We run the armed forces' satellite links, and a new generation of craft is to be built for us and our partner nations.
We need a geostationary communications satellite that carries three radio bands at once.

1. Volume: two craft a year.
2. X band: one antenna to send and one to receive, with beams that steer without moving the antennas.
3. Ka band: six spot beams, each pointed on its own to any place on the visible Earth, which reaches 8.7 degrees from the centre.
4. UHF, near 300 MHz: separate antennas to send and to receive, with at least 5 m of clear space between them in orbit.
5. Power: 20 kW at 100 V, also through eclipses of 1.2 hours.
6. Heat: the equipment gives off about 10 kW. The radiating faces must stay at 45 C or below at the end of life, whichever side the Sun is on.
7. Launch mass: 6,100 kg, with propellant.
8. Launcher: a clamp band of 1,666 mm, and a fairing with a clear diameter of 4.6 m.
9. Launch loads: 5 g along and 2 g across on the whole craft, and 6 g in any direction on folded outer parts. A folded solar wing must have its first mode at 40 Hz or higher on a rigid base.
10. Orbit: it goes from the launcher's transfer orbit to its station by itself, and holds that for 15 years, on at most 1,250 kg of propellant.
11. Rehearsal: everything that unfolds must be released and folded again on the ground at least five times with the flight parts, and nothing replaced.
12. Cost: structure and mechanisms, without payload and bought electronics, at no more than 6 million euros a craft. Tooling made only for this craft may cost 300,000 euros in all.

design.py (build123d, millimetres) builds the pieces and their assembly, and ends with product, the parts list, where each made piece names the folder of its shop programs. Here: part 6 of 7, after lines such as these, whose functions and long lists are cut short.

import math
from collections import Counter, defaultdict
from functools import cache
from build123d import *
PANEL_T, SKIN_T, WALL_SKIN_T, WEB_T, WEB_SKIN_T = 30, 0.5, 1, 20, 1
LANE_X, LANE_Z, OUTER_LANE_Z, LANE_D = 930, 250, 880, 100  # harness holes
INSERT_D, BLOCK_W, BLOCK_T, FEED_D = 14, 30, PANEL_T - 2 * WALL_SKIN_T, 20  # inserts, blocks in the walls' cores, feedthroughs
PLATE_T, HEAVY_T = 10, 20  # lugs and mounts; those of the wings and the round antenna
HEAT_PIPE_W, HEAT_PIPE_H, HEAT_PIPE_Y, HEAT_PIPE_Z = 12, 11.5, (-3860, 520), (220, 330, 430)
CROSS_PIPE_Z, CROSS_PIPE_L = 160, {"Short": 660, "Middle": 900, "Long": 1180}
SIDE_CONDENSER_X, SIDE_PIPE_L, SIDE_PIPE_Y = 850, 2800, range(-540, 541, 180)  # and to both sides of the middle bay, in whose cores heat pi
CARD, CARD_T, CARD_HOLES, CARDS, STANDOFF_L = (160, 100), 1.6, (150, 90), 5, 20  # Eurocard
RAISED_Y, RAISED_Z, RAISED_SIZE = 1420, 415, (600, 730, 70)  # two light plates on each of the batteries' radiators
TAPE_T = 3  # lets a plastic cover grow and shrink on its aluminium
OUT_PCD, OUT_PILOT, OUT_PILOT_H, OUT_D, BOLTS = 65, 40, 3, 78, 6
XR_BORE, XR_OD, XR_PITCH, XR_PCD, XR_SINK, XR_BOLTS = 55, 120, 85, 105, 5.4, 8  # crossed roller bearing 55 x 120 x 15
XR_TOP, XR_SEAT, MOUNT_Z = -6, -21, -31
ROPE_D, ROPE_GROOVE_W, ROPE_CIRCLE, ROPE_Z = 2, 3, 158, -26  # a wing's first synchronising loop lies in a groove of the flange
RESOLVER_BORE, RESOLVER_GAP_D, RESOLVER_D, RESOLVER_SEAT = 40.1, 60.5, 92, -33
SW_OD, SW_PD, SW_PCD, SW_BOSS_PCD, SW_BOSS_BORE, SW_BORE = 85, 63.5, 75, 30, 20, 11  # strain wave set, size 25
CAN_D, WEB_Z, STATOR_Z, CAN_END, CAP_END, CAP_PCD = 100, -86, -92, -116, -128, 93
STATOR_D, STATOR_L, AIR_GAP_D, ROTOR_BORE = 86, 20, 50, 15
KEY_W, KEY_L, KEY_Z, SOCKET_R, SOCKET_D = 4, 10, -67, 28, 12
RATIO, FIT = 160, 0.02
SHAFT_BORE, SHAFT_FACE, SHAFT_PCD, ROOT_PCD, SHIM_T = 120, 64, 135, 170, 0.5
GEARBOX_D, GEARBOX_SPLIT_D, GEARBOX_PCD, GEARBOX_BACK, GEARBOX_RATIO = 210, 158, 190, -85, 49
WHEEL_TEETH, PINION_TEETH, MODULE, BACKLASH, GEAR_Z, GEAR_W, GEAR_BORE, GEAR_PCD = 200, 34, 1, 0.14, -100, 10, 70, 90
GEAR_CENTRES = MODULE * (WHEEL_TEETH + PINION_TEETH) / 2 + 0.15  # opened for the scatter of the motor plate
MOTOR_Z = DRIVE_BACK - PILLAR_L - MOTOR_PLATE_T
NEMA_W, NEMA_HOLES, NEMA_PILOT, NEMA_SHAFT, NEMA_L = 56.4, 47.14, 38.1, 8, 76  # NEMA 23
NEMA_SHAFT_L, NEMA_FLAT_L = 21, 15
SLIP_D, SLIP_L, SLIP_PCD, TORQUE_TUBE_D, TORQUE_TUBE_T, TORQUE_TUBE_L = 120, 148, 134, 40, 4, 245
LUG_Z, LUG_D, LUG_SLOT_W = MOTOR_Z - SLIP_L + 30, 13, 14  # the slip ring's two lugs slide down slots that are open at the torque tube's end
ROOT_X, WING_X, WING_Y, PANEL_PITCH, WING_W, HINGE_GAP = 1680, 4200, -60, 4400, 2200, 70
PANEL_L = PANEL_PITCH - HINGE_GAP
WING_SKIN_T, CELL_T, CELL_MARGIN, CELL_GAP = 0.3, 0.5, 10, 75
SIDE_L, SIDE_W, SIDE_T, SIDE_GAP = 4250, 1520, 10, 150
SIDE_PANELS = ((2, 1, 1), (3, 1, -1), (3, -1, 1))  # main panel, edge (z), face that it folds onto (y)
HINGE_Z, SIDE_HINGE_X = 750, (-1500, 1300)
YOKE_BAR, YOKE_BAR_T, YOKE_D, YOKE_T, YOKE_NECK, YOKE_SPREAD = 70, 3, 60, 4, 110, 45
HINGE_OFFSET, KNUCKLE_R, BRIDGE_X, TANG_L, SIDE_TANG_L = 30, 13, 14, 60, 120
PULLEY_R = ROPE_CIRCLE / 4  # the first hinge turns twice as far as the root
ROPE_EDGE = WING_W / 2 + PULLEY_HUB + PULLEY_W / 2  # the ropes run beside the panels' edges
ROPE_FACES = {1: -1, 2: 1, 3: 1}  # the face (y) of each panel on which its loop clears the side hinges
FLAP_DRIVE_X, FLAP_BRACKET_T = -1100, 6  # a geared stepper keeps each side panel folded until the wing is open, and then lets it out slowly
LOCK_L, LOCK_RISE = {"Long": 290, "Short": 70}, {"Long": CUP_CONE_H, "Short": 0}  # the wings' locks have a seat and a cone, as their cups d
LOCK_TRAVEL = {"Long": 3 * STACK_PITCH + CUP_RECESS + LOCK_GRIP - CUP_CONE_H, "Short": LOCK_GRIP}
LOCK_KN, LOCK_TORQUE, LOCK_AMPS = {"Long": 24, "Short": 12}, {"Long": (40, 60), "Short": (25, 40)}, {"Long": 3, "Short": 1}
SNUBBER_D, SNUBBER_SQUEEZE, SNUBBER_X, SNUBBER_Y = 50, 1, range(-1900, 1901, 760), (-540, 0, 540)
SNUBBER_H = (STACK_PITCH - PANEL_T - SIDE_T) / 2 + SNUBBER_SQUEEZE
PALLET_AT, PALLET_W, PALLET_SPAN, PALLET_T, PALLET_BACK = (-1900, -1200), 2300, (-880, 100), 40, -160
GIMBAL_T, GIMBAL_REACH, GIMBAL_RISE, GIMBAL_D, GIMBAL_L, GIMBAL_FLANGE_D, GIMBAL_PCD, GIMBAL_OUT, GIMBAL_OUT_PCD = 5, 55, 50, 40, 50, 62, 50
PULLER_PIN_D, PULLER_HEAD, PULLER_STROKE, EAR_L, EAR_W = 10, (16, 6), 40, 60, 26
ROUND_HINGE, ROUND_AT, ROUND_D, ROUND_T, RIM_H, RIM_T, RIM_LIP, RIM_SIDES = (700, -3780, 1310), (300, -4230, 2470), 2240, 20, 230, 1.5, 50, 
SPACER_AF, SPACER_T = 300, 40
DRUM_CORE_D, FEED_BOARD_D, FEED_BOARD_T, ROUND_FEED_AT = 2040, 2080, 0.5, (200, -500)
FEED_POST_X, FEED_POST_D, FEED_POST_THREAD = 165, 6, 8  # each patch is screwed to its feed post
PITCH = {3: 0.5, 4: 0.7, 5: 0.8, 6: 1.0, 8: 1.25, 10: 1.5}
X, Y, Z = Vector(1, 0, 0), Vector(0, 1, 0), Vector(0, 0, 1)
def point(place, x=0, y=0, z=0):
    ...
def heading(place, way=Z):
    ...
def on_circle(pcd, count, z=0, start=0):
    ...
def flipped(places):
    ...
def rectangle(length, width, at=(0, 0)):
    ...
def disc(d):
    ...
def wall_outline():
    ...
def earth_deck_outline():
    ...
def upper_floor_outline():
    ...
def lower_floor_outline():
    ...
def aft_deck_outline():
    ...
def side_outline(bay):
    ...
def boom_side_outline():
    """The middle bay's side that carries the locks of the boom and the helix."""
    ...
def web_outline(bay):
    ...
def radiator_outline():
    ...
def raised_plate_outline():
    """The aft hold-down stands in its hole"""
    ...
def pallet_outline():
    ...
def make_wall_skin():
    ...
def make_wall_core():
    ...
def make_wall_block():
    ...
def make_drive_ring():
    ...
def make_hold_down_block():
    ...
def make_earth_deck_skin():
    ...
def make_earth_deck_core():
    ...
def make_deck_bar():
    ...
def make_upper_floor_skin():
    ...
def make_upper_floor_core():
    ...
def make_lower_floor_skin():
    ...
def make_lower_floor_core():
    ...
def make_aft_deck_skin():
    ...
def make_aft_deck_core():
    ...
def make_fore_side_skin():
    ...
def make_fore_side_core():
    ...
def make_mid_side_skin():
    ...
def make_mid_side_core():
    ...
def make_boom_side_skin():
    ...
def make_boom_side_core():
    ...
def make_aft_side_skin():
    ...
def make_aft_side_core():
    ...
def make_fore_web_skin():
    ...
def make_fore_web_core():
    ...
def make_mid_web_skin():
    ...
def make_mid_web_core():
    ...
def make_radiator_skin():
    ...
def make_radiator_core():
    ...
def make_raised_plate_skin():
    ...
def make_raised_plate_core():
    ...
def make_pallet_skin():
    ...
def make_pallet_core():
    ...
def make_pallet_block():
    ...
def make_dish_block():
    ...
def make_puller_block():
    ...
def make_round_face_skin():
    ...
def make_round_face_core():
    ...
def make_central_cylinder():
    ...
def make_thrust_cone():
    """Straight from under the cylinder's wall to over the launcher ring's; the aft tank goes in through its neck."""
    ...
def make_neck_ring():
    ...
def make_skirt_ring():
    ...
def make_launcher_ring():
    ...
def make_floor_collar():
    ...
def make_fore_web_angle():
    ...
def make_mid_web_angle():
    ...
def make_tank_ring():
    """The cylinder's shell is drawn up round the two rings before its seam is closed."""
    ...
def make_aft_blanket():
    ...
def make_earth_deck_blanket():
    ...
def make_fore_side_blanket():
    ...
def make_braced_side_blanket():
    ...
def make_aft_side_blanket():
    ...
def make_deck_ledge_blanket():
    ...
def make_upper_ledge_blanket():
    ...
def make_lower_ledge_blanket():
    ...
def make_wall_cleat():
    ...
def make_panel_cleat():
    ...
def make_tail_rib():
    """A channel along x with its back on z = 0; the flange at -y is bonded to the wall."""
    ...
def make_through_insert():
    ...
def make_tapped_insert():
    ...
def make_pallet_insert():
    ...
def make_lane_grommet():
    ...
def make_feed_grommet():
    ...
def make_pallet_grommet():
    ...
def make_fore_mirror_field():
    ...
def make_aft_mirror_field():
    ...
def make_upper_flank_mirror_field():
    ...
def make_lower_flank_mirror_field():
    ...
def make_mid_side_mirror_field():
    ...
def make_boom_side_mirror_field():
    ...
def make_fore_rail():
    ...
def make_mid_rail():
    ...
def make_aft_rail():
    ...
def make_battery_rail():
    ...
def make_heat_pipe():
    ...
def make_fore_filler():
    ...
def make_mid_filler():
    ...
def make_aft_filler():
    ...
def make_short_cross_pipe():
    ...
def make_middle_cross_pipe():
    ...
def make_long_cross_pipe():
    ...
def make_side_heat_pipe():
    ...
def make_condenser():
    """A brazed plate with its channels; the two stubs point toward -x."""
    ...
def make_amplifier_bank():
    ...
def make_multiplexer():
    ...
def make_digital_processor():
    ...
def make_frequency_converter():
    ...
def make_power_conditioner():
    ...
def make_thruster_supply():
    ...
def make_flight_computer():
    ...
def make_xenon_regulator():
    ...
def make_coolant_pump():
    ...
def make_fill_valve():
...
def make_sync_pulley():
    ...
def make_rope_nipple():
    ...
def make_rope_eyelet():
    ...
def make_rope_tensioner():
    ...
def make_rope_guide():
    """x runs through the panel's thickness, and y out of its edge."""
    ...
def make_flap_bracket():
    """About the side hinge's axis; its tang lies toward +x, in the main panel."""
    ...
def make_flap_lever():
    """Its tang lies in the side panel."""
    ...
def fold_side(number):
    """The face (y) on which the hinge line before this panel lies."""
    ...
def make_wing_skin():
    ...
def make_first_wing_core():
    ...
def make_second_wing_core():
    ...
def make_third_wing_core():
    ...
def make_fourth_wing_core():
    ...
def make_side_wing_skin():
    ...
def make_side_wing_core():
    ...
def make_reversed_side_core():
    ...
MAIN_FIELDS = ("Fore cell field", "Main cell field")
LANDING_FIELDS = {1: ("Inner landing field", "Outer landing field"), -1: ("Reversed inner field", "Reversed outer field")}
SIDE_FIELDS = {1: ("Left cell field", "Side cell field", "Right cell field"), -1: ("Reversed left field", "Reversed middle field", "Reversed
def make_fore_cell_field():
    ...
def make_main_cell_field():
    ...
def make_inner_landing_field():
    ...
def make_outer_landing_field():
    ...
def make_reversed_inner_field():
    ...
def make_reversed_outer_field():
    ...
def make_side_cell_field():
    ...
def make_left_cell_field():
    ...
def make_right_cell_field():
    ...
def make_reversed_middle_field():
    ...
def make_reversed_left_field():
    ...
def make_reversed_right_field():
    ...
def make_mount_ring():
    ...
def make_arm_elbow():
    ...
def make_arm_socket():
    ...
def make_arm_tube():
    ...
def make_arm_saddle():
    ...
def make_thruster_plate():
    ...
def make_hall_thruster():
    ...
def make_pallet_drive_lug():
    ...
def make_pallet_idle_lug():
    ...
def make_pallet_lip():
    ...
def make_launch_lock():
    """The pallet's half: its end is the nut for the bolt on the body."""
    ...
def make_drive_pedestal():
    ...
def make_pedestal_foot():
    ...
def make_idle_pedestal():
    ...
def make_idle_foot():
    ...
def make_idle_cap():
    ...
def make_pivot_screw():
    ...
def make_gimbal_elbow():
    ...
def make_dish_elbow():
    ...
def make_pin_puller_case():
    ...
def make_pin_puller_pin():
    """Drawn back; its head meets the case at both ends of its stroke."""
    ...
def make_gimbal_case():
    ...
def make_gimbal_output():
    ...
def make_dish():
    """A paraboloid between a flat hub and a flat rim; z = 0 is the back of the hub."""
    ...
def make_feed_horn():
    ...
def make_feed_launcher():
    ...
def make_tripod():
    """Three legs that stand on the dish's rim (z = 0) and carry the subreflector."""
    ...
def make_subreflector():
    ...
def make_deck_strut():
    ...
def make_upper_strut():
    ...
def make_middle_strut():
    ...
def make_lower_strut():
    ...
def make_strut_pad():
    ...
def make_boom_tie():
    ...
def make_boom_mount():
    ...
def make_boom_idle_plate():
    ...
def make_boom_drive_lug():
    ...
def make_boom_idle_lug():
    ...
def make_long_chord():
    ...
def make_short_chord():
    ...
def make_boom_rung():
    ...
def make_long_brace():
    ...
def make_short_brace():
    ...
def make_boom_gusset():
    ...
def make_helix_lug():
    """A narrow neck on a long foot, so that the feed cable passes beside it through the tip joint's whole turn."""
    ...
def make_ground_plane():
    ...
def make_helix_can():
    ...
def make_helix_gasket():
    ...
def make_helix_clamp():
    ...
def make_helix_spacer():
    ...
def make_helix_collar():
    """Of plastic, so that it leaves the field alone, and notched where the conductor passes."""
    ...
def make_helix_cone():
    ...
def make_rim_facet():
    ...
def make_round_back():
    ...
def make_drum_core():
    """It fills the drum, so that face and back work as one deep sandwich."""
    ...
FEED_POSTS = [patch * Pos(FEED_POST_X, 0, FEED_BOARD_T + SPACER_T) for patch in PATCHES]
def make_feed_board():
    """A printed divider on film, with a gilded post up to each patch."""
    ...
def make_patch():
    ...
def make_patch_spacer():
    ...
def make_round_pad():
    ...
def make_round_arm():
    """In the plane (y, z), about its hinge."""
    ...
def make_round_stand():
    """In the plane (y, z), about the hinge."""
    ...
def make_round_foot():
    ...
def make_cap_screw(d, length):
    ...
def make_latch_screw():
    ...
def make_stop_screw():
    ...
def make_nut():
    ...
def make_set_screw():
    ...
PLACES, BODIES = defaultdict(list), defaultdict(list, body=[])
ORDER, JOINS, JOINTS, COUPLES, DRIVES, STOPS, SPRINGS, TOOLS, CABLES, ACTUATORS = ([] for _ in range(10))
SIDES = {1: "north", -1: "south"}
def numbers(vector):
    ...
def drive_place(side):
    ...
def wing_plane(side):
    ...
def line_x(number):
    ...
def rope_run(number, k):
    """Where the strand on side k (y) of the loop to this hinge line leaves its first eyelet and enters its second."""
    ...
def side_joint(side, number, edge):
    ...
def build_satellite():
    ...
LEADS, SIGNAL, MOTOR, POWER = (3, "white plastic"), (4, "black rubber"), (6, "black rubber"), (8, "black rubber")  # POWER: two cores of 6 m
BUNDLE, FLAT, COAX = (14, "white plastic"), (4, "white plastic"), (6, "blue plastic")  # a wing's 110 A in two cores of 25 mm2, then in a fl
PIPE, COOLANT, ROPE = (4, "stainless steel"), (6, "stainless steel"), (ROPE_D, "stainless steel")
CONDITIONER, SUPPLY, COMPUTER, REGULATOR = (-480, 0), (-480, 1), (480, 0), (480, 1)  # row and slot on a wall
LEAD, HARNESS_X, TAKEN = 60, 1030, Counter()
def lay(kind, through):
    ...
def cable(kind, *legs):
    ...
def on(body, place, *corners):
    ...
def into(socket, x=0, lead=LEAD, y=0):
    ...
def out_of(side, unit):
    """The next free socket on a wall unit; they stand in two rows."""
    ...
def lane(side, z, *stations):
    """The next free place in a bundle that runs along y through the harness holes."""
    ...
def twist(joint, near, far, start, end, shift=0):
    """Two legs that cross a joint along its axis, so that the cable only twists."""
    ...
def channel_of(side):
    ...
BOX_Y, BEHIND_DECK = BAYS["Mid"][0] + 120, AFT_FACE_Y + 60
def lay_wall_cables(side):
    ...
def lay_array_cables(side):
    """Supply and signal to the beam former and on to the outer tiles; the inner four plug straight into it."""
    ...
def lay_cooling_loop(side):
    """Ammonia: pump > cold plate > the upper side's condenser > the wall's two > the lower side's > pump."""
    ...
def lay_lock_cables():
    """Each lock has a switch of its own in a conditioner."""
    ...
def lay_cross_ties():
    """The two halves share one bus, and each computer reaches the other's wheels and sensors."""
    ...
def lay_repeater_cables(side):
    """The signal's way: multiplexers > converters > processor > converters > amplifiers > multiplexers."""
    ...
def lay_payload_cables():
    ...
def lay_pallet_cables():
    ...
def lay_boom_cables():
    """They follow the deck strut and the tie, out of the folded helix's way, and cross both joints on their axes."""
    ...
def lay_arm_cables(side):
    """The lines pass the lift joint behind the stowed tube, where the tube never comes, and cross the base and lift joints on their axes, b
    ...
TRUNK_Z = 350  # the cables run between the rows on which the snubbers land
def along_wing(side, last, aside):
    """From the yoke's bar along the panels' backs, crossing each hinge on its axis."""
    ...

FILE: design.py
def lay_wing_cables(side):
    name, drive, plane = SIDES[side], drive_place(side), wing_plane(side)
    shaft, yoke, back = f"{name} wing shaft", f"{name} yoke", PANEL_T / 2 + 3.5

    def pinion(k):
        cable(MOTOR, channel_of(side), lane(side, -LANE_Z, BOX_Y, (3 - 2 * k) * GEAR_CENTRES), into(f"{name} wing pinion {k}", lead=250))
    pinion(1)
    resolver = MOTOR_Z - SLIP_L - 10
    cable(SIGNAL, channel_of(side), lane(side, -LANE_Z, BOX_Y, -40), on("body", drive, (0, -side * 38, resolver - 200), (0, -side * 38, resolver)))
    for k in range(8):  # the root's actuator and the three side panels' steppers, then the wing's power
        start = [out_of(side, CONDITIONER)] if k > 3 else [channel_of(side), lane(side, -LANE_Z, BOX_Y, 20)]
        y, z = -side * (120 + 10 * k), LUG_Z + 12 * k
        cable(POWER if k > 3 else MOTOR, *start, on("body", drive * Rot(0, 0, 45), (0, y, -450), (0, y, z), (0, -side * SLIP_D / 2, z)))  # between the ribs
    pinion(2)  # the spare motor is on another card
    cable(MOTOR, on(shaft, drive, (LUG_R, -3, LUG_Z), (8.5, -4, LUG_Z + 9.5), (9, -6, -20), (-10, 8, SHAFT_FACE - 30), (-10, 8, SHAFT_FACE + 40), (-130, 10, SHAFT_FACE + 60), (-130, -220, SHAFT_FACE + 100)),
          into(f"{name} root"))

    (x0, _, z0), (x1, _, z1) = YOKE_ARM
    bar_back, aside = YOKE_BAR / 2 + BUNDLE[0] / 2, TRUNK_Z

    def along_yoke(shift, edge, *ends):
        """Beside the arm, in the yoke's own plane where the folded yoke passes the thrusters."""
        run = [(x, y, z0 + (z1 - z0) * (x - x0) / (x1 - x0) + edge * bar_back) for x, y in ((x0 + 330, bar_back), (x0 + 600, 0), (x1 - 400, 0), (x1 - 200, bar_back))]
        return *twist(f"{name} root", shaft, yoke, 43, 160, shift), on(yoke, plane, *run, *ends)
    cable(POWER, on(shaft, drive, (-LUG_R, 0, LUG_Z), (-7, 0, LUG_Z)))
    cable(BUNDLE, on(shaft, drive, (-7, 0, LUG_Z), (-7, 0, -20), (-5, 33, SHAFT_FACE - 30)), *along_yoke(0, 1, (YOKE_BAR_X - 10, bar_back, HINGE_Z - 60)))
    cable(FLAT, *along_wing(side, 4, 0))
    round_cone = [(YOKE_BAR_X - 60, bar_back, z) for z in (z1 - bar_back, HINGE_Z - aside)]  # the fore hold-down stands in this corner of the folded yoke
    cable(MOTOR, on(shaft, drive, (LUG_R, 3, LUG_Z), (8.5, 4, LUG_Z + 9.5), (9, 6, -20), (12, 28, SHAFT_FACE - 30)), *along_yoke(-14, -1, *round_cone), *along_wing(side, 3, aside))
    for number, edge, face in SIDE_PANELS:
        x, z, body, flap = line_x(number) + 500, edge * (WING_W + HINGE_GAP) / 2, f"{name} panel {number}", side_joint(side, number, edge)
        behind = face * HINGE_OFFSET + SIDE_T / 2 + 3
        cable(FLAT, on(body, plane, (x, back, TRUNK_Z), (x, back, z - edge * 10), (x + 50, face * HINGE_OFFSET, z)),
              on(flap, plane, (x + 130, face * HINGE_OFFSET, z), (x + 160, behind, z + edge * 60), (x + 160, behind, z + edge * 600)))
        x = line_x(number) + PANEL_PITCH / 2 + edge * (FLAP_DRIVE_X - GIMBAL_L - 2 * LEAD)
        cable(SIGNAL, on(body, plane, (x, back, TRUNK_Z - aside), (x, back, z - edge * 10), (x, face * HINGE_OFFSET, z + edge * 20)), into(flap))


def lay_ropes(side):
    """Each loop ties the pulley that is fast to the link before to the one that is fast to the link after; a nipple fixes it in each, and a turnbuckle strains it."""
    name, plane = SIDES[side], wing_plane(side)
    near, start, wrap = f"{name} yoke", (ROOT_X, -WING_Y, ROOT_ROPE_Z, ROPE_CIRCLE / 2 + 0.2), range(90, 301, 30)
    for number in range(1, 5):
        body, x, y, z, r = f"{name} panel {number}", line_x(number), fold_side(number) * HINGE_OFFSET, fold_side(number) * ROPE_EDGE, PULLEY_R + 0.5

        def round_pulley(cx, cy, cz, radius, *angles):
            return [(near, Vector(cx, cy, cz) + X.rotate(Axis.Z, a) * radius, Y.rotate(Axis.Z, a)) for a in angles]

        def strand(k, first, last):
            a, b = rope_run(number, k)
            a, b = a - X * PLATE_T / 2, b + X * PLATE_T / 2
            ends = [(near, at + (other - at).normalized() * 12, way) for at, other, way in ((a, first, a - first), (a, b, b - a), (b, a, b - a), (b, last, last - b))]
            return [(link, at, way * -k) for link, at, way in ends][::-k]
        before, after = round_pulley(*start, *wrap), round_pulley(x, y, z, r, 10, 50, 90, -90, -60, -30)
        loop = after[:3] + strand(1, before[0][1], after[2][1]) + before + strand(-1, before[-1][1], after[3][1]) + after[3:] + [(body, Vector(x + r, y, z), Y)]
        cut = 5 if ROPE_FACES.get(number - 1, 1) > 0 else 9 + len(before)  # its two ends are swaged into the turnbuckle
        middle, onward = (loop[cut - 1][1] + loop[cut][1]) / 2, loop[cut][2].normalized()
        loop = [(near, middle + onward * 5, onward), *loop[cut:], *loop[:cut], (near, middle - onward * 5, onward)]
        lay(ROPE, [(link, point(plane, *at), heading(plane, way)) for link, at, way in loop])
        near, start, wrap = body, (x, y, -z, r), range(90, 271, 30)

def lay_cables():
    for body, place in ACTUATORS:  # the motor's leads, and the resolver's, which pass the gear and the stator
        cable(LEADS, on(body, place, (3.5, SOCKET_R - 2, STATOR_Z - STATOR_L), (3.5, SOCKET_R - 2, CAP_END + 12)))
        cable(LEADS, on(body, place, (0, SW_PCD / 2, RESOLVER_SEAT), (0, SW_PCD / 2, WEB_Z - 3), (0, SOCKET_R + 2, STATOR_Z - STATOR_L + 4), (0, SOCKET_R + 2, CAP_END + 12)))
    for side in SIDES:
        lay_wall_cables(side)
        lay_array_cables(side)
        lay_cooling_loop(side)
        lay_repeater_cables(side)
        lay_arm_cables(side)
        lay_wing_cables(side)
        lay_ropes(side)
    lay_cross_ties()
    lay_lock_cables()
    lay_payload_cables()
    lay_pallet_cables()
    lay_boom_cables()

# ======== Pieces: what each is made of, or bought as

SHEET, BAR, STEEL, GEAR_STEEL = "aluminium 5052-H32", "aluminium 6061-T6", "stainless steel 303", "stainless steel 420"
WHITE, SILVER, BLUE, BLACK, NAVY, COPPER = "#f2f2f0 paint", "#9aa9bd paint", "#74aac2 paint", "#14141c paint", "#1c2444 paint", "#5c1a0c paint"
BARE, HARD, GREY = "aluminium", "grey anodised aluminium", "#77789a paint"


def made(material, finish):
    return {"material": material, "finish": finish}


def bought(name, material, finish, grams, threads=()):
    return {"bought": name, "material": material, "finish": finish, "grams": round(grams, 1), **({"threads": list(threads)} if threads else {})}


def thread(place, d, length, male=False):
    return {"male": male, "d": d, "pitch": PITCH[d], "from": numbers(place.position), "to": numbers(point(place, z=-length))}


def honeycomb(outline, panel, density=50, skin=SKIN_T):
    """Supplied cut to its outline, as thick as the room between the skins; the density is in kg a cubic metre, with its film adhesive."""
    thickness = panel - 2 * skin
    return bought(f"aluminium honeycomb core 5056, {density} kg/m3, {thickness:g} mm", "aluminium honeycomb", "#b9bcc2 paint", outline.area * thickness * density / 1e6)


def electronics(name, kg, finish="#23232a paint"):
    return bought(name, "aluminium", finish, 1000 * kg)


STRAIN_WAVE = f"space-grade strain wave reducer set, size 25, {RATIO} to 1, 67 N m, PFPE grease"
CROSSED_ROLLER = "stainless crossed roller ring with eight bolt holes, 55 x 120 x 15, 29 kN, PFPE grease"
FRAMELESS = "frameless hybrid stepper motor 86 x 20, double wound, 28 V 0.6 A, 1 N m"
RESOLVER = "frameless dual resolver 92 x 10, bore 40, 5 V"
GEARBOX = f"compound planetary gearbox {GEARBOX_RATIO} to 1, rings of 96 and 98 teeth, self-locking, hollow"
STEPPER = f"hybrid stepper motor NEMA 23 x 76 with encoder, shaft {NEMA_SHAFT} x {NEMA_SHAFT_L} with flat, 1.8 degrees, 28 V 1 A, 1.2 N m"
MAIN_BEARING = "stainless slim angular contact bearing 150 x 176 x 13, 23 kN, PFPE grease"
SLIP_RING = "through-bore slip ring, bore 40 with two lugs, 100 V 120 A and 36 signal rings"
GIMBAL = "geared stepper motor actuator 200 to 1 with potentiometer, 28 V 0.3 A, 10 N m"
REACTION_WHEEL = "reaction wheel 50 N m s with brushless motor and Hall encoder, 100 V 90 W, 0.1 N m"
CELLS = "triple-junction solar cell strings with cover glass, on polyimide film with silicone adhesive, 100 V"
POWERED_BOLT = "hold-down and release actuator with powered bolt M10, {} mm travel, {} kN, load switch, 28 V {} A"
PIN_PULLER = f"linear actuator with self-locking lead screw and end switches, pin {PULLER_PIN_D} x {PULLER_STROKE} mm stroke, 28 V 0.3 A, 50 N"

PIECES = {
    "Wall skin": made(SHEET, SILVER), "Wall core": honeycomb(wall_outline(), PANEL_T, 70, WALL_SKIN_T),
    "Earth deck skin": made(SHEET, BLUE), "Earth deck core": honeycomb(earth_deck_outline(), PANEL_T),
    "Upper floor skin": made(SHEET, NAVY), "Upper floor core": honeycomb(upper_floor_outline(), PANEL_T),
    "Lower floor skin": made(SHEET, NAVY), "Lower floor core": honeycomb(lower_floor_outline(), PANEL_T),
    "Aft deck skin": made(SHEET, BLACK), "Aft deck core": honeycomb(aft_deck_outline(), PANEL_T),
    "Fore side skin": made(SHEET, BLUE), "Fore side core": honeycomb(side_outline("Fore"), PANEL_T),
    "Mid side skin": made(SHEET, "#4f80a6 paint"), "Mid side core": honeycomb(side_outline("Mid"), PANEL_T),
    "Boom side skin": made(SHEET, "#4f80a6 paint"), "Boom side core": honeycomb(boom_side_outline(), PANEL_T),
    "Aft side skin": made(SHEET, BLACK), "Aft side core": honeycomb(side_outline("Aft"), PANEL_T),
    "Fore web skin": made(SHEET, BARE), "Fore web core": honeycomb(web_outline("Fore"), WEB_T, 70, WEB_SKIN_T),
    "Mid web skin": made(SHEET, BARE), "Mid web core": honeycomb(web_outline("Mid"), WEB_T, 70, WEB_SKIN_T),
    "Radiator skin": made(SHEET, GREY), "Radiator core": honeycomb(radiator_outline(), PANEL_T),
    "Raised plate skin": made(SHEET, GREY), "Raised plate core": {**honeycomb(raised_plate_outline(), RAISED_SIZE[2]), "finish": GREY},
    "Pallet skin": made(SHEET, BLACK), "Pallet core": honeycomb(pallet_outline(), PALLET_T),
    "Round face skin": made(SHEET, BLACK), "Round face core": honeycomb(disc(ROUND_D), ROUND_T),
    "Central cylinder": made(SHEET, BARE), "Thrust cone": made(SHEET, "#c8a040 paint"), "Launcher ring": made(BAR, BARE), "Tank ring": made(BAR, BARE),
    "Neck ring": made(BAR, BARE), "Skirt ring": made(BAR, BARE), "Floor collar": made(BAR, BARE), "Fore web angle": made(SHEET, BARE), "Mid web angle": made(SHEET, BARE),
    **{f"{face} blanket": bought("multilayer insulation blanket, aluminised polyimide", "polyimide film", finish, grams) for face, finish, grams in (
        ("Aft", "gold", 2000), ("Earth deck", BLUE, 1900), ("Fore side", BLUE, 2500), ("Braced side", BLUE, 2450),
        ("Aft side", BLACK, 1600), ("Deck ledge", BLUE, 500), ("Upper ledge", NAVY, 650), ("Lower ledge", NAVY, 300))},
    "Lane grommet": bought(f"cable grommet sleeve {LANE_D} x {PANEL_T}, PEEK", "PEEK", "#c8b898 plastic", 35), "Feed grommet": bought(f"cable grommet sleeve {FEED_D} x {PANEL_T}, PEEK", "PEEK", "#c8b898 plastic", 4),
    "Pallet grommet": bought(f"cable grommet sleeve {FEED_D} x {PALLET_T}, PEEK", "PEEK", "#c8b898 plastic", 5),
    "Wall block": made(BAR, BARE), "Drive ring": made(BAR, BARE), "Wall cleat": made(BAR, BARE), "Panel cleat": made(BAR, BARE), "Through insert": made(BAR, BARE), "Tapped insert": made(BAR, BARE), "Pallet insert": made(BAR, BARE), "Deck bar": made(BAR, BARE),
    "Tail rib": made(BAR, SILVER),
    **{f"{part} mirror field": bought("optical solar reflector tiles 40 x 40, silvered glass", "glass", finish, grams) for part, finish, grams in (
        ("Fore", SILVER, 5000), ("Aft", SILVER, 1000), ("Upper flank", SILVER, 860), ("Lower flank", SILVER, 820), ("Mid side", "#4f80a6 paint", 2250), ("Boom side", "#4f80a6 paint", 2200))},
    "Fore rail": made(BAR, BARE), "Mid rail": made(BAR, BARE), "Aft rail": made(BAR, BARE),
    "Heat pipe": bought(f"heat pipe {HEAT_PIPE_W} x {HEAT_PIPE_H} x {HEAT_PIPE_Y[1] - HEAT_PIPE_Y[0]}, grooved aluminium with ammonia, flanged, 400 W m", "aluminium", BARE, 1950),
    **{f"{size} cross pipe": bought(f"heat pipe {HEAT_PIPE_W} x {BLOCK_T} x {length}, grooved aluminium with ammonia, 250 W m", "aluminium", BARE, 0.5 * length) for size, length in CROSS_PIPE_L.items()},
    "Side heat pipe": bought(f"heat pipe {HEAT_PIPE_W} x {PANEL_T - 2 * SKIN_T:g} x {SIDE_PIPE_L}, grooved aluminium with ammonia, 250 W m", "aluminium", BARE, 0.5 * SIDE_PIPE_L),
    **{f"{bay} filler": bought("thermally conductive silicone gap filler, low outgassing, 3 W/m K, laid wet", "silicone", "#d8d8d8 plastic", grams) for bay, grams in (("Fore", 46), ("Mid", 34), ("Aft", 23))},
    "Condenser": bought("brazed aluminium cold plate for ammonia, 50 bar", "aluminium", BARE, 5000),
    "Coolant pump": electronics("ammonia pump unit with accumulator, 28 V 40 W, 2 l/min", 12, "silver"), "Fill valve": bought("xenon fill and drain valve, 250 bar", "titanium", "silver", 150),
    "Amplifier bank": electronics("bank of five travelling wave tube amplifiers, 100 V 600 W", 48),
    "Multiplexer": electronics("cavity filter multiplexer", 32, "silver"),
    "Digital processor": electronics("digital transparent processor module, 100 V 300 W", 52, "gold"),
    "Frequency converter": electronics("receiver and frequency converter stack, 100 V 100 W", 42),
    "Power conditioner": electronics("power conditioning and distribution unit with latching limiters, 100 V 12 kW and 28 V 20 A out", 62),
    "Thruster supply": electronics("Hall thruster power processing unit, 100 V in, 350 V 5 kW out", 30),
    "Flight computer": electronics("flight computer with gyro unit, 28 V 60 W", 28, "gold"),
    "Xenon regulator": electronics("xenon regulator and latch valve assembly, 28 V 10 W", 18, "silver"),
    "Xenon tank": bought("carbon-wrapped xenon tank 365 l, 187 bar, with 550 kg of xenon", "carbon composite", BLACK, 600000),
    "Battery": electronics("lithium-ion battery module 100 V 90 Ah with protection, thermistors and loop heat pipe", 62, GREY), "Battery rail": made(BAR, BARE),
    "Reaction wheel case": bought(REACTION_WHEEL, "aluminium", BLACK, 3000), "Reaction wheel rotor": bought(REACTION_WHEEL, "stainless steel", "ground steel", 5500),
    "Wheel wedge": made(SHEET, BARE), "Box base": made(BAR, BARE), "Box cover": made(SHEET, BLACK), "Box motor end": made(SHEET, BLACK), "Box inlet end": made(SHEET, BLACK), "Driver card": made("FR4", "green"),
    "Card standoff": bought(f"hexagon standoff M3 x {STANDOFF_L}, male-female", "brass", "nickel", 3.8, [thread(Pos(), 3, 6, True), thread(Pos(0, 0, STANDOFF_L), 3, 8)]),
    "Cluster beam": made(BAR, "#5a5560 paint"), "Thruster cluster": electronics("cold gas thruster cluster with five nozzles, 28 V 5 W", 3, BLACK),
    "Sun sensor": electronics("Sun sensor with five heads, 5 V", 0.4, "#6d7c8e paint"), "Horn": made(SHEET, "#2c5a70 paint"),
    "Horn probe": bought("coaxial to round waveguide launcher, X band, TNC socket", "aluminium", "gold", 60), "Waveguide adapter": bought("coaxial to waveguide adapter WR112, TNC socket", "aluminium", "#2c4a68 paint", 40),
    "Earth sensor": electronics("infrared Earth sensor, 28 V 6 W", 3.5, "#2c4a68 paint"), "Star tracker": electronics("star tracker with baffle, 28 V 6 W", 2.5, "#3c6078 paint"),
    "Switch ring": electronics("Ka-band waveguide switch and filter ring, 28 V", 24, "#1c1a34 paint"), "Waveguide": bought("waveguide WR112, aluminium", "aluminium", "#2c4a68 paint", 350),
    "Array wall": made(SHEET, BLUE), "Array radome": made("PPSU", "#0e1626 plastic"), "Array grille": made("PPSU", "#a8acb4 plastic"), "Cold plate": made(BAR, BARE), "Array post": made(SHEET, BARE),
    "Radome tape": bought("aramid hook and loop tape, 25 wide, self-adhesive", "aramid fabric", BLACK, 70),
    "Array tile": electronics("X-band active array tile, nine elements, 28 V 120 W", 17, "copper"), "Beam former": electronics("beam forming network and supply, 100 V 1.6 kW", 85, "silver"),

    **{f"{size} lock case": bought(POWERED_BOLT.format(round(travel), LOCK_KN[size], LOCK_AMPS[size]), "titanium", "silver", 400 + 25 * LOCK_KN[size] + 2 * LOCK_L[size]) for size, travel in LOCK_TRAVEL.items()},
    **{f"{size} lock bolt": bought(POWERED_BOLT.format(round(travel), LOCK_KN[size], LOCK_AMPS[size]), "stainless steel A286", "stainless steel", 40 + 0.6 * travel) for size, travel in LOCK_TRAVEL.items()},
    "Hold down cone": made(SHEET, BLACK), "Wall cone": {**made(SHEET, SILVER), "folder": "hold_down_cone"}, "Hold down foot": made(BAR, SILVER), "Hold down block": made(BAR, BARE),
    "Panel cup": made(BAR, HARD), "End cup": made(BAR, HARD), "Side bush": made(BAR, BARE), "Lock nut": made(BAR, NAVY), "Lock cap": made(BAR, SILVER), "Lock foot": made(BAR, BLUE),
    **dict.fromkeys(("Pallet post", "Round post", "Round cap", "Lock brace", "Lock diagonal", "Brace foot"), made(BAR, BLUE)), "Lock cradle": made(BAR, BARE),
    "Tip post": made(BAR, BLACK), "Base post": made(BAR, BLACK), "Base nut": made(BAR, COPPER), "Boom post": made(BAR, "#4f80a6 paint"), "Helix post": made(BAR, WHITE), "Arm post": made(BAR, BLACK),

    "Actuator housing": made(BAR, "black anodised aluminium"), "Output hub": made(STEEL, "stainless steel"), "Motor can": made(BAR, "black anodised aluminium"),
    "Motor cap": made(BAR, "black anodised aluminium"), "Rotor shaft": made(STEEL, "stainless steel"),
    "Parallel key": bought(f"parallel key DIN 6885 A {KEY_W} x {KEY_W} x {KEY_L}", "stainless steel", "stainless steel", 1.1),
    "Crossed roller outer": bought(CROSSED_ROLLER, "bearing steel", "ground steel", 631),
    "Crossed roller inner": bought(CROSSED_ROLLER, "bearing steel", "ground steel", 369, [thread(p, 5, XR_TOP - XR_SEAT) for p in on_circle(OUT_PCD, XR_BOLTS, XR_TOP)]),
    "Circular spline": bought(STRAIN_WAVE, "stainless steel", "grey steel", 210), "Flexspline": bought(STRAIN_WAVE, "alloy steel", "bright steel", 84),
    "Wave generator": bought(STRAIN_WAVE, "bearing steel", "bright steel", 126),
    "Stepper stator": bought(FRAMELESS, "electrical steel and copper", "copper", 480), "Stepper rotor": bought(FRAMELESS, "electrical steel and magnet", "grey steel", 260),
    "Resolver stator": bought(RESOLVER, "electrical steel and copper", "copper", 220), "Resolver rotor": bought(RESOLVER, "electrical steel and copper", "grey steel", 120),
    "Rotor bearing inner": {"bought": "BEARING 6001"}, "Rotor bearing outer": {"bought": "BEARING 6001"},
    "Wave washer": {**bought("wave washer for bearing 6001, 60 N", "stainless spring steel", "stainless steel", 0.5), "flexible": True},
    "End washer": bought("large washer 4.3 x 16 x 1", "stainless steel", "stainless steel", 1.5), "Actuator socket": bought("keyed circular socket, 19 pins, 5 A", "aluminium", "nickel", 9),

    "Drive housing": made(BAR, WHITE), "Drive shaft": made(BAR, WHITE), "Preload shim": bought(f"laminated peel shim {SHIM_T}, layers of 0.05", "stainless steel", "stainless steel", 24),
    "Main bearing inner": bought(MAIN_BEARING, "stainless bearing steel", "ground steel", 260), "Main bearing outer": bought(MAIN_BEARING, "stainless bearing steel", "ground steel", 290),
    "Gearbox fixed ring": bought(GEARBOX, "alloy steel", "grey steel", 3600), "Gearbox output ring": bought(GEARBOX, "alloy steel", "bright steel", 1900),
    "Gearbox carrier": bought(GEARBOX, "alloy steel", "bright steel", 2200, [thread(p, 5, 14) for p in flipped(on_circle(GEAR_PCD, BOLTS, GEAR_Z + GEAR_W))]),
    "Drive wheel": made(GEAR_STEEL, "stainless steel"), "Drive pinion": made(GEAR_STEEL, "stainless steel"), "Motor plate": made(BAR, BARE), "Drive pillar": made(BAR, BARE), "Torque tube": made(BAR, BARE),
    "Wing stepper case": bought(STEPPER, "steel", BLACK, 1100), "Wing stepper shaft": bought(STEPPER, "stainless steel", "ground steel", 23),
    "Slip ring stator": bought(SLIP_RING, "aluminium", "silver", 2200), "Slip ring rotor": bought(SLIP_RING, "gold-plated bronze in resin", "gold", 1500),

    "Root foot": made(BAR, WHITE), "Root cheek": made(BAR, WHITE), "Yoke lug": made(BAR, WHITE), "Yoke plate": made(BAR, WHITE), "Yoke arm": made(BAR, WHITE), "Yoke bar": made(BAR, WHITE),
    "Hinge fork": made(BAR, BARE), "Yoke fork": made(BAR, BARE), "Hinge tongue": made(BAR, BARE), "Side tongue": made(BAR, BARE), "Hinge pin": made(STEEL, "stainless steel"),
    "Pin clip": {"bought": "DIN6799 9"}, "Hinge bush": bought("flanged bush 12 x 14 x 9, PTFE composite", "bronze and PTFE", "bronze", 4),
    # The latch leaf is lifted by the head of the tongue's screw, and drops over it when the stop screw meets the tongue.
    "Hinge spring": made("spring steel", "blackened steel"), "Latch leaf": {**made("stainless spring steel 301", "stainless steel"), "flexible": True},
    "Spring arbor": made("PTFE", "white plastic"), "Pulley tail": made(BAR, BARE), "Sync pulley": made(BAR, BARE), "Rope guide": made(BAR, BARE), "Bar guide": made(BAR, WHITE),
    "Rope nipple": bought("swaged barrel nipple 6 x 8 for wire rope 2", "stainless steel", "stainless steel", 1.5), "Rope eyelet": bought("rope guide eyelet 8 x 10, PEEK", "PEEK", "#c8b898 plastic", 0.5),
    "Rope tensioner": bought("swaged turnbuckle M4 for wire rope 2, with spring", "stainless steel", "stainless steel", 15), "Flap bracket": made(BAR, BARE), "Flap lever": made(BAR, BARE),
    "Wing skin": made(SHEET, WHITE), **{f"{n} wing core": honeycomb(rectangle(PANEL_L, WING_W), PANEL_T, 20, WING_SKIN_T) for n in ("First", "Second", "Third", "Fourth")},
    "Side wing skin": made(SHEET, WHITE), **dict.fromkeys(("Side wing core", "Reversed side core"), honeycomb(rectangle(SIDE_L, SIDE_W), SIDE_T, 20, WING_SKIN_T)),
    "Snubber": bought(f"firm low-outgassing silicone sponge pad {SNUBBER_D} x {SNUBBER_H:g}", "silicone foam", "#3f7cc8 plastic", 9),
    **dict.fromkeys(MAIN_FIELDS + LANDING_FIELDS[1] + LANDING_FIELDS[-1], bought(f"{CELLS} 950 W", "glass and germanium", "#627e9f plastic", 4400)),
    **dict.fromkeys(SIDE_FIELDS[1] + SIDE_FIELDS[-1], bought(f"{CELLS} 420 W", "glass and germanium", "#3f7cc8 plastic", 1950)),

    "Mount ring": made(BAR, BLACK), "Arm elbow": made(SHEET, BLACK), "Arm socket": made(BAR, BARE), "Arm tube": made(BAR, BLACK), "Arm saddle": made(BAR, BLACK), "Thruster plate": made(BAR, BLACK),
    "Hall thruster": electronics("Hall thruster with cathode, 350 V 5 kW, 0.3 N", 11, "#2a2438 paint"),

    "Pallet drive lug": made(BAR, SILVER), "Pallet idle lug": made(BAR, SILVER), "Pallet lip": made(SHEET, "#a9c4d8 paint"), "Launch lock": made(BAR, BLACK),
    "Pallet block": made(BAR, BARE), "Dish block": made(BAR, BARE), "Feed launcher": bought("coaxial to round waveguide launcher, Ka band, 2.92 mm socket", "aluminium", "gold", 18),
    "Drive pedestal": made(BAR, NAVY), "Pedestal foot": made(BAR, NAVY), "Idle pedestal": made(BAR, NAVY), "Idle foot": made(BAR, NAVY), "Idle cap": made(BAR, NAVY),
    "Pivot screw, thread lock": bought("shoulder screw ISO 7379 12 x 20, M10", "stainless steel", "stainless steel", 42, [thread(Pos(0, 0, -20), 10, 16, True)]),
    "Puller block": made(BAR, BARE), "Pin puller case": bought(PIN_PULLER, "titanium", BLACK, 260), "Pin puller pin": bought(PIN_PULLER, "stainless steel A286", "stainless steel", 45),
    "Gimbal elbow": made(SHEET, BLACK), "Dish elbow": made(SHEET, BLACK), "Gimbal case": bought(GIMBAL, "titanium", BLACK, 380),
    "Gimbal output": bought(GIMBAL, "stainless steel", "stainless steel", 90, [thread(p, 3, 7.5) for p in on_circle(GIMBAL_OUT_PCD, 3)]),
    "Dish": made(SHEET, NAVY), "Feed horn": made(BAR, "gold"), "Tripod": made(SHEET, "#6c6c94 paint"), "Subreflector": made(BAR, "#d4d4e4 paint"),

    **dict.fromkeys(("Deck strut", "Upper strut", "Middle strut", "Lower strut", "Strut pad", "Boom tie", "Long chord", "Short chord", "Boom rung", "Long brace", "Short brace"), made(BAR, NAVY)),
    "Boom gusset": made(BAR, "#3a3c68 paint"), "Boom mount": made(BAR, BLACK), "Boom idle plate": made(BAR, COPPER), "Boom drive lug": made(BAR, NAVY), "Boom idle lug": made(BAR, NAVY),
    "Helix lug": made(BAR, COPPER), "Ground plane": made(BAR, COPPER), "Helix can": made(SHEET, COPPER), "Helix cone": made("PA6", "#3c0e06 plastic"),
    "Helix gasket": bought(f"low-outgassing silicone rubber ring, {TAPE_T} mm", "silicone", "#3c0e06 plastic", 100),
    "Helix clamp": made(BAR, COPPER), "Helix spacer": made(BAR, BARE), "Helix collar": made("PPSU", "#3c0e06 plastic"),

    "Rim facet": made(SHEET, "#3c4868 paint"), "Round back": made(SHEET, NAVY), "Patch": made(SHEET, "#1e3260 paint"),
    "Drum core": honeycomb(disc(DRUM_CORE_D), RIM_H, 20, 0),
    "Feed board": bought("printed 19-way feed network on polyimide film, with gilded brass posts", "polyimide film and brass", BLACK, 2750, [thread(p, 3, FEED_POST_THREAD) for p in FEED_POSTS]),
    "Patch spacer": bought(f"aramid honeycomb core, 48 kg/m3, {SPACER_T} mm", "aramid honeycomb", BLACK, 150),
    "Round pad": made(BAR, GREY), "Round arm": made(BAR, "#6a7088 paint"), "Round stand": made(BAR, "#c8c4d4 paint"), "Round foot": made(BAR, "#c8c4d4 paint"),

    "Latch screw, thread lock": {"bought": "ISO7380 M4x6"}, "Stop screw": {"bought": "ISO4017 M6x35"}, "Nut": {"bought": "ISO4032 M6"}, "Set screw, thread lock": {"bought": "ISO4026 M4x5"},
}


def copies(name, piece):
    return [place * piece for place in PLACES[name]]


if __name__ == "__main__":
    build_satellite()
    lay_cables()
    assembly = Compound(children=[
        *copies("Wall skin", make_wall_skin()),  # Wall skin
        *copies("Wall core", make_wall_core()),  # Wall core
        *copies("Earth deck skin", make_earth_deck_skin()),  # Earth deck skin
        *copies("Earth deck core", make_earth_deck_core()),  # Earth deck core
        *copies("Upper floor skin", make_upper_floor_skin()),  # Upper floor skin
        *copies("Upper floor core", make_upper_floor_core()),  # Upper floor core
        *copies("Lower floor skin", make_lower_floor_skin()),  # Lower floor skin
        *copies("Lower floor core", make_lower_floor_core()),  # Lower floor core
        *copies("Aft deck skin", make_aft_deck_skin()),  # Aft deck skin
        *copies("Aft deck core", make_aft_deck_core()),  # Aft deck core
        *copies("Fore side skin", make_fore_side_skin()),  # Fore side skin
        *copies("Fore side core", make_fore_side_core()),  # Fore side core
        *copies("Mid side skin", make_mid_side_skin()),  # Mid side skin
        *copies("Mid side core", make_mid_side_core()),  # Mid side core
        *copies("Boom side skin", make_boom_side_skin()),  # Boom side skin
        *copies("Boom side core", make_boom_side_core()),  # Boom side core
        *copies("Aft side skin", make_aft_side_skin()),  # Aft side skin
        *copies("Aft side core", make_aft_side_core()),  # Aft side core
        *copies("Fore web skin", make_fore_web_skin()),  # Fore web skin
        *copies("Fore web core", make_fore_web_core()),  # Fore web core
        *copies("Mid web skin", make_mid_web_skin()),  # Mid web skin
        *copies("Mid web core", make_mid_web_core()),  # Mid web core
        *copies("Radiator skin", make_radiator_skin()),  # Radiator skin
        *copies("Radiator core", make_radiator_core()),  # Radiator core
        *copies("Raised plate skin", make_raised_plate_skin()),  # Raised plate skin
        *copies("Raised plate core", make_raised_plate_core()),  # Raised plate core
        *copies("Pallet skin", make_pallet_skin()),  # Pallet skin
        *copies("Pallet core", make_pallet_core()),  # Pallet core
        *copies("Round face skin", make_round_face_skin()),  # Round face skin
        *copies("Round face core", make_round_face_core()),  # Round face core
        *copies("Central cylinder", make_central_cylinder()),  # Central cylinder
        *copies("Thrust cone", make_thrust_cone()),  # Thrust cone
        *copies("Launcher ring", make_launcher_ring()),  # Launcher ring
        *copies("Tank ring", make_tank_ring()),  # Tank ring
        *copies("Neck ring", make_neck_ring()),  # Neck ring
        *copies("Skirt ring", make_skirt_ring()),  # Skirt ring
        *copies("Floor collar", make_floor_collar()),  # Floor collar
        *copies("Fore web angle", make_fore_web_angle()),  # Fore web angle
        *copies("Mid web angle", make_mid_web_angle()),  # Mid web angle
        *copies("Aft blanket", make_aft_blanket()),  # Aft blanket
        *copies("Earth deck blanket", make_earth_deck_blanket()),  # Earth deck blanket
        *copies("Fore side blanket", make_fore_side_blanket()),  # Fore side blanket
        *copies("Braced side blanket", make_braced_side_blanket()),  # Braced side blanket
        *copies("Aft side blanket", make_aft_side_blanket()),  # Aft side blanket
        *copies("Deck ledge blanket", make_deck_ledge_blanket()),  # Deck ledge blanket
        *copies("Upper ledge blanket", make_upper_ledge_blanket()),  # Upper ledge blanket
        *copies("Lower ledge blanket", make_lower_ledge_blanket()),  # Lower ledge blanket
        *copies("Lane grommet", make_lane_grommet()),  # Lane grommet
        *copies("Feed grommet", make_feed_grommet()),  # Feed grommet
        *copies("Pallet grommet", make_pallet_grommet()),  # Pallet grommet
        *copies("Wall block", make_wall_block()),  # Wall block
        *copies("Drive ring", make_drive_ring()),  # Drive ring
        *copies("Wall cleat", make_wall_cleat()),  # Wall cleat
        *copies("Panel cleat", make_panel_cleat()),  # Panel cleat
        *copies("Tail rib", make_tail_rib()),  # Tail rib
        *copies("Through insert", make_through_insert()),  # Through insert
        *copies("Tapped insert", make_tapped_insert()),  # Tapped insert
        *copies("Pallet insert", make_pallet_insert()),  # Pallet insert
        *copies("Deck bar", make_deck_bar()),  # Deck bar
        *copies("Fore mirror field", make_fore_mirror_field()),  # Fore mirror field
        *copies("Aft mirror field", make_aft_mirror_field()),  # Aft mirror field
        *copies("Upper flank mirror field", make_upper_flank_mirror_field()),  # Upper flank mirror field
        *copies("Lower flank mirror field", make_lower_flank_mirror_field()),  # Lower flank mirror field
        *copies("Mid side mirror field", make_mid_side_mirror_field()),  # Mid side mirror field
        *copies("Boom side mirror field", make_boom_side_mirror_field()),  # Boom side mirror field
        *copies("Fore rail", make_fore_rail()),  # Fore rail
        *copies("Mid rail", make_mid_rail()),  # Mid rail
        *copies("Aft rail", make_aft_rail()),  # Aft rail
        *copies("Heat pipe", make_heat_pipe()),  # Heat pipe
        *copies("Fore filler", make_fore_filler()),  # Fore filler
        *copies("Mid filler", make_mid_filler()),  # Mid filler
        *copies("Aft filler", make_aft_filler()),  # Aft filler
        *copies("Short cross pipe", make_short_cross_pipe()),  # Short cross pipe
        *copies("Middle cross pipe", make_middle_cross_pipe()),  # Middle cross pipe
        *copies("Long cross pipe", make_long_cross_pipe()),  # Long cross pipe
        *copies("Side heat pipe", make_side_heat_pipe()),  # Side heat pipe
        *copies("Condenser", make_condenser()),  # Condenser
        *copies("Coolant pump", make_coolant_pump()),  # Coolant pump
        *copies("Fill valve", make_fill_valve()),  # Fill valve
        *copies("Amplifier bank", make_amplifier_bank()),  # Amplifier bank
        *copies("Multiplexer", make_multiplexer()),  # Multiplexer
        *copies("Digital processor", make_digital_processor()),  # Digital processor
        *copies("Frequency converter", make_frequency_converter()),  # Frequency converter
        *copies("Power conditioner", make_power_conditioner()),  # Power conditioner
        *copies("Thruster supply", make_thruster_supply()),  # Thruster supply
        *copies("Flight computer", make_flight_computer()),  # Flight computer
        *copies("Xenon regulator", make_xenon_regulator()),  # Xenon regulator
        *copies("Xenon tank", make_xenon_tank()),  # Xenon tank
        *copies("Battery", make_battery()),  # Battery
        *copies("Battery rail", make_battery_rail()),  # Battery rail
        *copies("Reaction wheel case", make_reaction_wheel_case()),  # Reaction wheel case
        *copies("Reaction wheel rotor", make_reaction_wheel_rotor()),  # Reaction wheel rotor
        *copies("Wheel wedge", make_wheel_wedge()),  # Wheel wedge
        *copies("Box base", make_box_base()),  # Box base
        *copies("Box cover", make_box_cover()),  # Box cover
        *copies("Box motor end", make_box_motor_end()),  # Box motor end
        *copies("Box inlet end", make_box_inlet_end()),  # Box inlet end
        *copies("Driver card", make_driver_card()),  # Driver card
        *copies("Card standoff", make_card_standoff()),  # Card standoff
        *copies("Cluster beam", make_cluster_beam()),  # Cluster beam
        *copies("Thruster cluster", make_thruster_cluster()),  # Thruster cluster
        *copies("Sun sensor", make_sun_sensor()),  # Sun sensor
        *copies("Hold down cone", make_hold_down_cone()),  # Hold down cone
        *copies("Wall cone", make_hold_down_cone()),  # Wall cone
        *copies("Hold down foot", make_hold_down_foot()),  # Hold down foot
        *copies("Hold down block", make_hold_down_block()),  # Hold down block
        *copies("Long lock case", make_long_lock_case()),  # Long lock case
        *copies("Long lock bolt", make_long_lock_bolt()),  # Long lock bolt
        *copies("Short lock case", make_short_lock_case()),  # Short lock case
        *copies("Short lock bolt", make_short_lock_bolt()),  # Short lock bolt
        *copies("Panel cup", make_panel_cup()),  # Panel cup
        *copies("End cup", make_end_cup()),  # End cup
        *copies("Side bush", make_side_bush()),  # Side bush
        *copies("Lock nut", make_lock_nut()),  # Lock nut
        *copies("Lock cap", make_lock_cap()),  # Lock cap
        *copies("Lock foot", make_lock_foot()),  # Lock foot
        *copies("Pallet post", make_pallet_post()),  # Pallet post
        *copies("Round post", make_round_post()),  # Round post
        *copies("Lock brace", make_lock_brace()),  # Lock brace
        *copies("Lock diagonal", make_lock_diagonal()),  # Lock diagonal
        *copies("Brace foot", make_brace_foot()),  # Brace foot
        *copies("Round cap", make_round_cap()),  # Round cap
        *copies("Lock cradle", make_lock_cradle()),  # Lock cradle
        *copies("Tip post", make_tip_post()),  # Tip post
        *copies("Base post", make_base_post()),  # Base post
        *copies("Base nut", make_base_nut()),  # Base nut
        *copies("Boom post", make_boom_post()),  # Boom post
        *copies("Helix post", make_helix_post()),  # Helix post
        *copies("Arm post", make_arm_post()),  # Arm post
        *copies("Horn", make_horn()),  # Horn

        *copies("Horn probe", make_horn_probe()),  # Horn probe
        *copies("Earth sensor", make_earth_sensor()),  # Earth sensor
        *copies("Star tracker", make_star_tracker()),  # Star tracker
        *copies("Switch ring", make_switch_ring()),  # Switch ring
        *copies("Waveguide", make_waveguide()),  # Waveguide
        *copies("Waveguide adapter", make_waveguide_adapter()),  # Waveguide adapter
        *copies("Array wall", make_array_wall()),  # Array wall
        *copies("Array radome", make_array_radome()),  # Array radome
        *copies("Array grille", make_array_grille()),  # Array grille
        *copies("Cold plate", make_cold_plate()),  # Cold plate
        *copies("Array post", make_array_post()),  # Array post
        *copies("Radome tape", make_radome_tape()),  # Radome tape
        *copies("Array tile", make_array_tile()),  # Array tile
        *copies("Beam former", make_beam_former()),  # Beam former
        *copies("Actuator housing", make_actuator_housing()),  # Actuator housing
        *copies("Output hub", make_output_hub()),  # Output hub
        *copies("Motor can", make_motor_can()),  # Motor can
        *copies("Motor cap", make_motor_cap()),  # Motor cap
        *copies("Rotor shaft", make_rotor_shaft()),  # Rotor shaft
        *copies("Parallel key", make_parallel_key()),  # Parallel key
        *copies("Crossed roller outer", make_crossed_roller_outer()),  # Crossed roller outer
        *copies("Crossed roller inner", make_crossed_roller_inner()),  # Crossed roller inner
        *copies("Circular spline", make_circular_spline()),  # Circular spline
        *copies("Flexspline", make_flexspline()),  # Flexspline
        *copies("Wave generator", make_wave_generator()),  # Wave generator
        *copies("Stepper stator", make_stepper_stator()),  # Stepper stator
        *copies("Stepper rotor", make_stepper_rotor()),  # Stepper rotor
        *copies("Resolver stator", make_resolver_stator()),  # Resolver stator
        *copies("Resolver rotor", make_resolver_rotor()),  # Resolver rotor
        *copies("Rotor bearing inner", make_rotor_bearing_inner()),  # Rotor bearing inner
        *copies("Rotor bearing outer", make_rotor_bearing_outer()),  # Rotor bearing outer
        *copies("End washer", make_end_washer()),  # End washer
        *copies("Wave washer", make_wave_washer()),  # Wave washer
        *copies("Actuator socket", make_actuator_socket()),  # Actuator socket
        *copies("Drive housing", make_drive_housing()),  # Drive housing
        *copies("Drive shaft", make_drive_shaft()),  # Drive shaft
        *copies("Preload shim", make_preload_shim()),  # Preload shim
        *copies("Main bearing inner", make_main_bearing_inner()),  # Main bearing inner
        *copies("Main bearing outer", make_main_bearing_outer()),  # Main bearing outer
        *copies("Gearbox fixed ring", make_gearbox_fixed_ring()),  # Gearbox fixed ring
        *copies("Gearbox output ring", make_gearbox_output_ring()),  # Gearbox output ring
        *copies("Gearbox carrier", make_gearbox_carrier()),  # Gearbox carrier
        *copies("Drive wheel", make_drive_wheel()),  # Drive wheel
        *copies("Drive pinion", make_drive_pinion()),  # Drive pinion
        *copies("Motor plate", make_motor_plate()),  # Motor plate
        *copies("Drive pillar", make_drive_pillar()),  # Drive pillar
        *copies("Torque tube", make_torque_tube()),  # Torque tube
        *copies("Wing stepper case", make_wing_stepper_case()),  # Wing stepper case
        *copies("Wing stepper shaft", make_wing_stepper_shaft()),  # Wing stepper shaft
        *copies("Slip ring stator", make_slip_ring_stator()),  # Slip ring stator
        *copies("Slip ring rotor", make_slip_ring_rotor()),  # Slip ring rotor
        *copies("Root foot", make_root_foot()),  # Root foot
        *copies("Root cheek", make_root_cheek()),  # Root cheek
        *copies("Yoke lug", make_yoke_lug()),  # Yoke lug
        *copies("Yoke plate", make_yoke_plate()),  # Yoke plate
        *copies("Yoke arm", make_yoke_arm()),  # Yoke arm
        *copies("Yoke bar", make_yoke_bar()),  # Yoke bar
        *copies("Hinge fork", make_hinge_fork()),  # Hinge fork
        *copies("Yoke fork", make_yoke_fork()),  # Yoke fork
        *copies("Hinge tongue", make_hinge_tongue()),  # Hinge tongue
        *copies("Side tongue", make_side_tongue()),  # Side tongue
        *copies("Hinge pin", make_hinge_pin()),  # Hinge pin
        *copies("Pin clip", make_pin_clip()),  # Pin clip
        *copies("Hinge bush", make_hinge_bush()),  # Hinge bush
        *copies("Hinge spring", make_hinge_spring()),  # Hinge spring
        *copies("Latch leaf", make_latch_leaf()),  # Latch leaf
        *copies("Spring arbor", make_spring_arbor()),  # Spring arbor
        *copies("Pulley tail", make_pulley_tail()),  # Pulley tail
        *copies("Sync pulley", make_sync_pulley()),  # Sync pulley
        *copies("Rope guide", make_rope_guide()),  # Rope guide
        *copies("Bar guide", make_bar_guide()),  # Bar guide
        *copies("Rope nipple", make_rope_nipple()),  # Rope nipple
        *copies("Rope eyelet", make_rope_eyelet()),  # Rope eyelet
        *copies("Rope tensioner", make_rope_tensioner()),  # Rope tensioner
        *copies("Flap bracket", make_flap_bracket()),  # Flap bracket
        *copies("Flap lever", make_flap_lever()),  # Flap lever
        *copies("Wing skin", make_wing_skin()),  # Wing skin
        *copies("First wing core", make_first_wing_core()),  # First wing core
        *copies("Second wing core", make_second_wing_core()),  # Second wing core
        *copies("Third wing core", make_third_wing_core()),  # Third wing core
        *copies("Fourth wing core", make_fourth_wing_core()),  # Fourth wing core
        *copies("Side wing skin", make_side_wing_skin()),  # Side wing skin
        *copies("Side wing core", make_side_wing_core()),  # Side wing core
        *copies("Reversed side core", make_reversed_side_core()),  # Reversed side core
        *copies("Fore cell field", make_fore_cell_field()),  # Fore cell field
        *copies("Main cell field", make_main_cell_field()),  # Main cell field
        *copies("Inner landing field", make_inner_landing_field()),  # Inner landing field
        *copies("Outer landing field", make_outer_landing_field()),  # Outer landing field
        *copies("Reversed inner field", make_reversed_inner_field()),  # Reversed inner field
        *copies("Reversed outer field", make_reversed_outer_field()),  # Reversed outer field
        *copies("Snubber", make_snubber()),  # Snubber
        *copies("Side cell field", make_side_cell_field()),  # Side cell field
        *copies("Left cell field", make_left_cell_field()),  # Left cell field
        *copies("Right cell field", make_right_cell_field()),  # Right cell field
        *copies("Reversed middle field", make_reversed_middle_field()),  # Reversed middle field
        *copies("Reversed left field", make_reversed_left_field()),  # Reversed left field
        *copies("Reversed right field", make_reversed_right_field()),  # Reversed right field
        *copies("Mount ring", make_mount_ring()),  # Mount ring
        *copies("Arm elbow", make_arm_elbow()),  # Arm elbow
        *copies("Arm socket", make_arm_socket()),  # Arm socket
        *copies("Arm tube", make_arm_tube()),  # Arm tube
        *copies("Arm saddle", make_arm_saddle()),  # Arm saddle
        *copies("Thruster plate", make_thruster_plate()),  # Thruster plate
        *copies("Hall thruster", make_hall_thruster()),  # Hall thruster
        *copies("Pallet drive lug", make_pallet_drive_lug()),  # Pallet drive lug
        *copies("Pallet idle lug", make_pallet_idle_lug()),  # Pallet idle lug
        *copies("Pallet lip", make_pallet_lip()),  # Pallet lip
        *copies("Launch lock", make_launch_lock()),  # Launch lock
        *copies("Pallet block", make_pallet_block()),  # Pallet block
        *copies("Dish block", make_dish_block()),  # Dish block
        *copies("Drive pedestal", make_drive_pedestal()),  # Drive pedestal
        *copies("Pedestal foot", make_pedestal_foot()),  # Pedestal foot
        *copies("Idle pedestal", make_idle_pedestal()),  # Idle pedestal
        *copies("Idle foot", make_idle_foot()),  # Idle foot
        *copies("Idle cap", make_idle_cap()),  # Idle cap
        *copies("Pivot screw, thread lock", make_pivot_screw()),  # Pivot screw, thread lock
        *copies("Gimbal elbow", make_gimbal_elbow()),  # Gimbal elbow
        *copies("Dish elbow", make_dish_elbow()),  # Dish elbow
        *copies("Puller block", make_puller_block()),  # Puller block
        *copies("Pin puller case", make_pin_puller_case()),  # Pin puller case
        *copies("Pin puller pin", make_pin_puller_pin()),  # Pin puller pin
        *copies("Gimbal case", make_gimbal_case()),  # Gimbal case
        *copies("Gimbal output", make_gimbal_output()),  # Gimbal output
        *copies("Dish", make_dish()),  # Dish
        *copies("Feed horn", make_feed_horn()),  # Feed horn
        *copies("Feed launcher", make_feed_launcher()),  # Feed launcher
        *copies("Tripod", make_tripod()),  # Tripod
        *copies("Subreflector", make_subreflector()),  # Subreflector
        *copies("Deck strut", make_deck_strut()),  # Deck strut
        *copies("Upper strut", make_upper_strut()),  # Upper strut
        *copies("Middle strut", make_middle_strut()),  # Middle strut
        *copies("Lower strut", make_lower_strut()),  # Lower strut
        *copies("Strut pad", make_strut_pad()),  # Strut pad
        *copies("Boom tie", make_boom_tie()),  # Boom tie
        *copies("Long chord", make_long_chord()),  # Long chord
        *copies("Short chord", make_short_chord()),  # Short chord
        *copies("Boom rung", make_boom_rung()),  # Boom rung
        *copies("Long brace", make_long_brace()),  # Long brace
        *copies("Short brace", make_short_brace()),  # Short brace
        *copies("Boom gusset", make_boom_gusset()),  # Boom gusset
        *copies("Boom mount", make_boom_mount()),  # Boom mount
        *copies("Boom idle plate", make_boom_idle_plate()),  # Boom idle plate
        *copies("Boom drive lug", make_boom_drive_lug()),  # Boom drive lug
        *copies("Boom idle lug", make_boom_idle_lug()),  # Boom idle lug
        *copies("Helix lug", make_helix_lug()),  # Helix lug
        *copies("Ground plane", make_ground_plane()),  # Ground plane
        *copies("Helix can", make_helix_can()),  # Helix can
        *copies("Helix cone", make_helix_cone()),  # Helix cone
        *copies("Helix gasket", make_helix_gasket()),  # Helix gasket
        *copies("Helix clamp", make_helix_clamp()),  # Helix clamp
        *copies("Helix spacer", make_helix_spacer()),  # Helix spacer
        *copies("Helix collar", make_helix_collar()),  # Helix collar
        *copies("Rim facet", make_rim_facet()),  # Rim facet
        *copies("Round back", make_round_back()),  # Round back
        *copies("Drum core", make_drum_core()),  # Drum core
        *copies("Feed board", make_feed_board()),  # Feed board
        *copies("Patch", make_patch()),  # Patch
        *copies("Patch spacer", make_patch_spacer()),  # Patch spacer
        *copies("Round pad", make_round_pad()),  # Round pad
        *copies("Round arm", make_round_arm()),  # Round arm
        *copies("Round stand", make_round_stand()),  # Round stand
        *copies("Round foot", make_round_foot()),  # Round foot
        *copies("Latch screw, thread lock", make_latch_screw()),  # Latch screw, thread lock
        *copies("Stop screw", make_stop_screw()),  # Stop screw
        *copies("Nut", make_nut()),  # Nut
        *copies("Set screw, thread lock", make_set_screw()),  # Set screw, thread lock
        *copies("Screw M3x6, thread lock", make_cap_screw(3, 6)),  # Screw M3x6, thread lock
        *copies("Screw M3x8, thread lock", make_cap_screw(3, 8)),  # Screw M3x8, thread lock
        *copies("Screw M3x10, thread lock", make_cap_screw(3, 10)),  # Screw M3x10, thread lock
        *copies("Screw M3x16, thread lock", make_cap_screw(3, 16)),  # Screw M3x16, thread lock
        *copies("Screw M3x20, thread lock", make_cap_screw(3, 20)),  # Screw M3x20, thread lock
        *copies("Screw M4x10, thread lock", make_cap_screw(4, 10)),  # Screw M4x10, thread lock
        *copies("Screw M4x12, thread lock", make_cap_screw(4, 12)),  # Screw M4x12, thread lock
        *copies("Screw M4x25, thread lock", make_cap_screw(4, 25)),  # Screw M4x25, thread lock
        *copies("Screw M4x35, thread lock", make_cap_screw(4, 35)),  # Screw M4x35, thread lock
        *copies("Screw M5x12, thread lock", make_cap_screw(5, 12)),  # Screw M5x12, thread lock
        *copies("Screw M5x16, thread lock", make_cap_screw(5, 16)),  # Screw M5x16, thread lock
        *copies("Screw M5x20, thread lock", make_cap_screw(5, 20)),  # Screw M5x20, thread lock
        *copies("Screw M5x30, thread lock", make_cap_screw(5, 30)),  # Screw M5x30, thread lock
        *copies("Screw M5x40, thread lock", make_cap_screw(5, 40)),  # Screw M5x40, thread lock
        *copies("Screw M6x16, thread lock", make_cap_screw(6, 16)),  # Screw M6x16, thread lock
        *copies("Screw M6x20, thread lock", make_cap_screw(6, 20)),  # Screw M6x20, thread lock
        *copies("Screw M6x30, thread lock", make_cap_screw(6, 30)),  # Screw M6x30, thread lock
        *copies("Screw M6x40, thread lock", make_cap_screw(6, 40)),  # Screw M6x40, thread lock
        *copies("Screw M6x50, thread lock", make_cap_screw(6, 50)),  # Screw M6x50, thread lock
        *copies("Screw M6x60, thread lock", make_cap_screw(6, 60)),  # Screw M6x60, thread lock
        *copies("Screw M6x80, thread lock", make_cap_screw(6, 80)),  # Screw M6x80, thread lock
        *copies("Screw M8x20, thread lock", make_cap_screw(8, 20)),  # Screw M8x20, thread lock
        *copies("Screw M8x30, thread lock", make_cap_screw(8, 30)),  # Screw M8x30, thread lock
    ])

    def both(moves):
        return {f"{name} {joint}": value for name in SIDES.values() for joint, value in moves.items()}

    def arms(base, lift, roll):
        return {f"{name} arm {joint}": side * angle for side, name in SIDES.items() for joint, angle in (("base", base), ("lift", lift), ("roll", roll))}

    def dishes(tilt, sweep):
        return {f"dish {n} {axis}": angle * (-1) ** n for n in range(1, 7) for axis, angle in (("tilt", tilt), ("sweep", sweep))}
